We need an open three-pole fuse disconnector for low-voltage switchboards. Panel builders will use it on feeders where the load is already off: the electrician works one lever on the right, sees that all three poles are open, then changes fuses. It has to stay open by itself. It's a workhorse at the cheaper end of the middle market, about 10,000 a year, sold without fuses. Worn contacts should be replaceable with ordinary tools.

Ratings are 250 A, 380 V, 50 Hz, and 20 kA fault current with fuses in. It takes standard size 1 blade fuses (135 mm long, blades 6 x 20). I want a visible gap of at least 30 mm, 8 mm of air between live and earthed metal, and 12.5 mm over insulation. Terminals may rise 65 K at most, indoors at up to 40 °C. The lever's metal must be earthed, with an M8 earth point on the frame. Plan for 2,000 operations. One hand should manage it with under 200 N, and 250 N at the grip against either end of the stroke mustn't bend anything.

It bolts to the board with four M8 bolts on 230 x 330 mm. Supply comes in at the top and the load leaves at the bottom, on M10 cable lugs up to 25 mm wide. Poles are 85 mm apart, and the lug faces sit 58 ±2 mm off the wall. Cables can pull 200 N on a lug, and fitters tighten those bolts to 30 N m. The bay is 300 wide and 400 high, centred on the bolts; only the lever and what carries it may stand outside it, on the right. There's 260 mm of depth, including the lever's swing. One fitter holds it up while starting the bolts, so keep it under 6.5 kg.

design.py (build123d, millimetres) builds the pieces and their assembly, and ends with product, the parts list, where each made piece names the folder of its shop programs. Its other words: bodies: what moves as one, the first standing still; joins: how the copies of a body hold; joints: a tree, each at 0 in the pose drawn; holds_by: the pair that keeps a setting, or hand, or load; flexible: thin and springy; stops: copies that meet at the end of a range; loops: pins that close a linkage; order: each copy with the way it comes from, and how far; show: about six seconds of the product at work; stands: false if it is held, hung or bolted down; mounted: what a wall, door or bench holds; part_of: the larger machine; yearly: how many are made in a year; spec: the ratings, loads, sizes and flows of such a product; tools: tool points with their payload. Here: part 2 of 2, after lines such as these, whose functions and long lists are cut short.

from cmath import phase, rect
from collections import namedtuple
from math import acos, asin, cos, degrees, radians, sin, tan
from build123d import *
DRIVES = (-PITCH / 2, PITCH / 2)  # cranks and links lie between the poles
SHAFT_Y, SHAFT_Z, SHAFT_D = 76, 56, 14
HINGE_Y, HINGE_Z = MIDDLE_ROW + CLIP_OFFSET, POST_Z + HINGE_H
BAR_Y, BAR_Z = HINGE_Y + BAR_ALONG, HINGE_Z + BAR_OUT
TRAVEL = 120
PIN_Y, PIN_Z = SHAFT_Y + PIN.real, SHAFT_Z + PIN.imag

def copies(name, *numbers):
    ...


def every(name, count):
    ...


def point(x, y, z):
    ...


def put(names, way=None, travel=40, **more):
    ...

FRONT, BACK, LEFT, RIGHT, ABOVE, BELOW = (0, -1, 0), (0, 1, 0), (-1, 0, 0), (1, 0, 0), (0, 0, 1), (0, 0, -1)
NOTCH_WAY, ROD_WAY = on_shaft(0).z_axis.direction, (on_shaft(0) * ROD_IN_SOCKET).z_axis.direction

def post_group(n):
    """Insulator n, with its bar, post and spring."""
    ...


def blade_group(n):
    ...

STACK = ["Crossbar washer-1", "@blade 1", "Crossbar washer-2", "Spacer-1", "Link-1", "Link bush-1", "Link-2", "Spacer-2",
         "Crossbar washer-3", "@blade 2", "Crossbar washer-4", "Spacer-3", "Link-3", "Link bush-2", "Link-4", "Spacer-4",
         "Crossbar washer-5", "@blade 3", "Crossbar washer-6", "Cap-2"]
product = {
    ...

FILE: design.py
    "joints": [
        {"name": "lever", "type": "hinge", "on": "panel", "moves": "shaft", "at": point(0, SHAFT_Y, SHAFT_Z), "axis": RIGHT,
         "range": [0, TRAVEL], "holds_by": ["Blade-1", "Middle post-1"]},  # all three hinges rub, and closed the jaws too
        {"name": "blades", "type": "hinge", "on": "panel", "moves": "blades", "at": point(0, HINGE_Y, HINGE_Z), "axis": RIGHT},
        *[{"name": body, "type": "hinge", "on": "blades", "moves": body, "at": point(x, BAR_Y, BAR_Z), "axis": RIGHT}
          for body, x in zip(("left links", "right links"), DRIVES)],
    ],
    "loops": [{"between": [body, "shaft"], "at": point(x, PIN_Y, PIN_Z), "axis": RIGHT} for body, x in zip(("left links", "right links"), DRIVES)],
    "stops": [{"joint": "lever", "at": 0, "between": ["Crank-1", "Base plate-1"]},  # both cranks meet the base
              {"joint": "lever", "at": TRAVEL, "between": ["Stop cam-1", "Right bracket-1"]}],
    "order": [
        put(["Base plate-1"]),
        put(every("Press nut", 24) + ["Earth nut-1"], BACK),
        *[post_group(n) for n in range(1, 10)],
        put([f"@post {n}" for n in range(1, 10)], FRONT, 120),
        put(every("Washer", 18), FRONT, 100),
        put(every("Screw", 18), FRONT, 100),  # tightened last, once the closed blades and a dummy fuse have lined up each pole
        {"group": "drive", "steps": [
            put(["Shaft-1"]), put(["Crank-1"], LEFT, 110), put(["Crank-2"], RIGHT, 160), put(["Stop cam-1"], RIGHT, 80),
            put(["Stop rivet-1"], NOTCH_WAY), put(["Left bracket-1"], LEFT), put(["Wave washer-1"], RIGHT, 100),
            put(["Right bracket-1"], RIGHT, 100), put(["Drive pin-1"], NOTCH_WAY)]},
        put(["@drive"], FRONT, 120),
        put(every("Short screw", 4), FRONT, 100),  # with the brackets pushed in until the wave washer has its working height
        *[blade_group(n) for n in (1, 2, 3)],
        {"group": "crossbar", "steps": [put(["Tie rod-1"]), put(["Cap-1"], LEFT), *[put([name], RIGHT, 220) for name in STACK]]},  # caps: 1.5 N m, thread lock
        put(["@crossbar"], FRONT, 80),
        put(copies("Spherical washer", 1, 3, 5), LEFT, 15), put(copies("Spherical washer", 2, 4, 6), RIGHT, 15),
        put(["Screw-37"], LEFT, 30), put(copies("Screw", 38, 39), RIGHT, 30),
        put(["Washer-37"], RIGHT, 20), put(copies("Washer", 38, 39), LEFT, 20),
        put(["Nut-19"], RIGHT, 20), put(copies("Nut", 21, 23), LEFT, 20),  # they set the hinges' pressure
        put(["Nut-20"], RIGHT, 20), put(copies("Nut", 22, 24), LEFT, 20),  # lock nuts
        put(["Link pin-1"], LEFT, 20), put(["Link pin-2"], RIGHT, 20),
        put(every("E-clip", 2), ABOVE, 15),
        {"group": "lever", "steps": [put(["Socket-1"]), put(["Lever rod-1"], ROD_WAY), put(["Grip-1"], ROD_WAY)]},
        put(["@lever"], RIGHT),
        put(["Short screw-5"], -NOTCH_WAY, 20),
        put(every("Label", 2), FRONT, 100),
        put(every("Pillar", 2), FRONT, 120),  # thread lock
        put(["Cover-1"], FRONT, 120),  # off again while the supply cables are bolted on
        put(copies("Washer", 40, 41), FRONT),
        put(every("Cover screw", 2), FRONT),
    ],
    "show": [{"move": {"lever": TRAVEL}, "seconds": 3}, {"move": {"lever": 0}, "seconds": 3}],
    "stands": False,
    "mounted": ["Base plate-1"],
    "part_of": "low-voltage switchboard",
    "spec": {
        "volts": 380, "amps": 250, "hz": 50, "ka": 20, "bil_kv": 6, "watts_lost": 130, "cooling": "AN", "ip": 0, "grams": 5800,
        "mates": [["Terminal-2", "lug M10"], ["Terminal-5", "lug M10"], ["Base plate-1", "holes 230 x 330"],
                  ["Clip post-2", "NH1 base"]],
        "swap": {"pull": FRONT, "live": False, "tools": True},  # the fuses, sold apart, are drawn with a fuse handle
        "work": [{"drive": "lever", "by": "hand", "out": "blades", "travel": 55, "newtons": 28000}],  # N mm, as the bevels spread the jaws
        "loads": [{"joint": "lever", "newtons": 250}],
    },
}
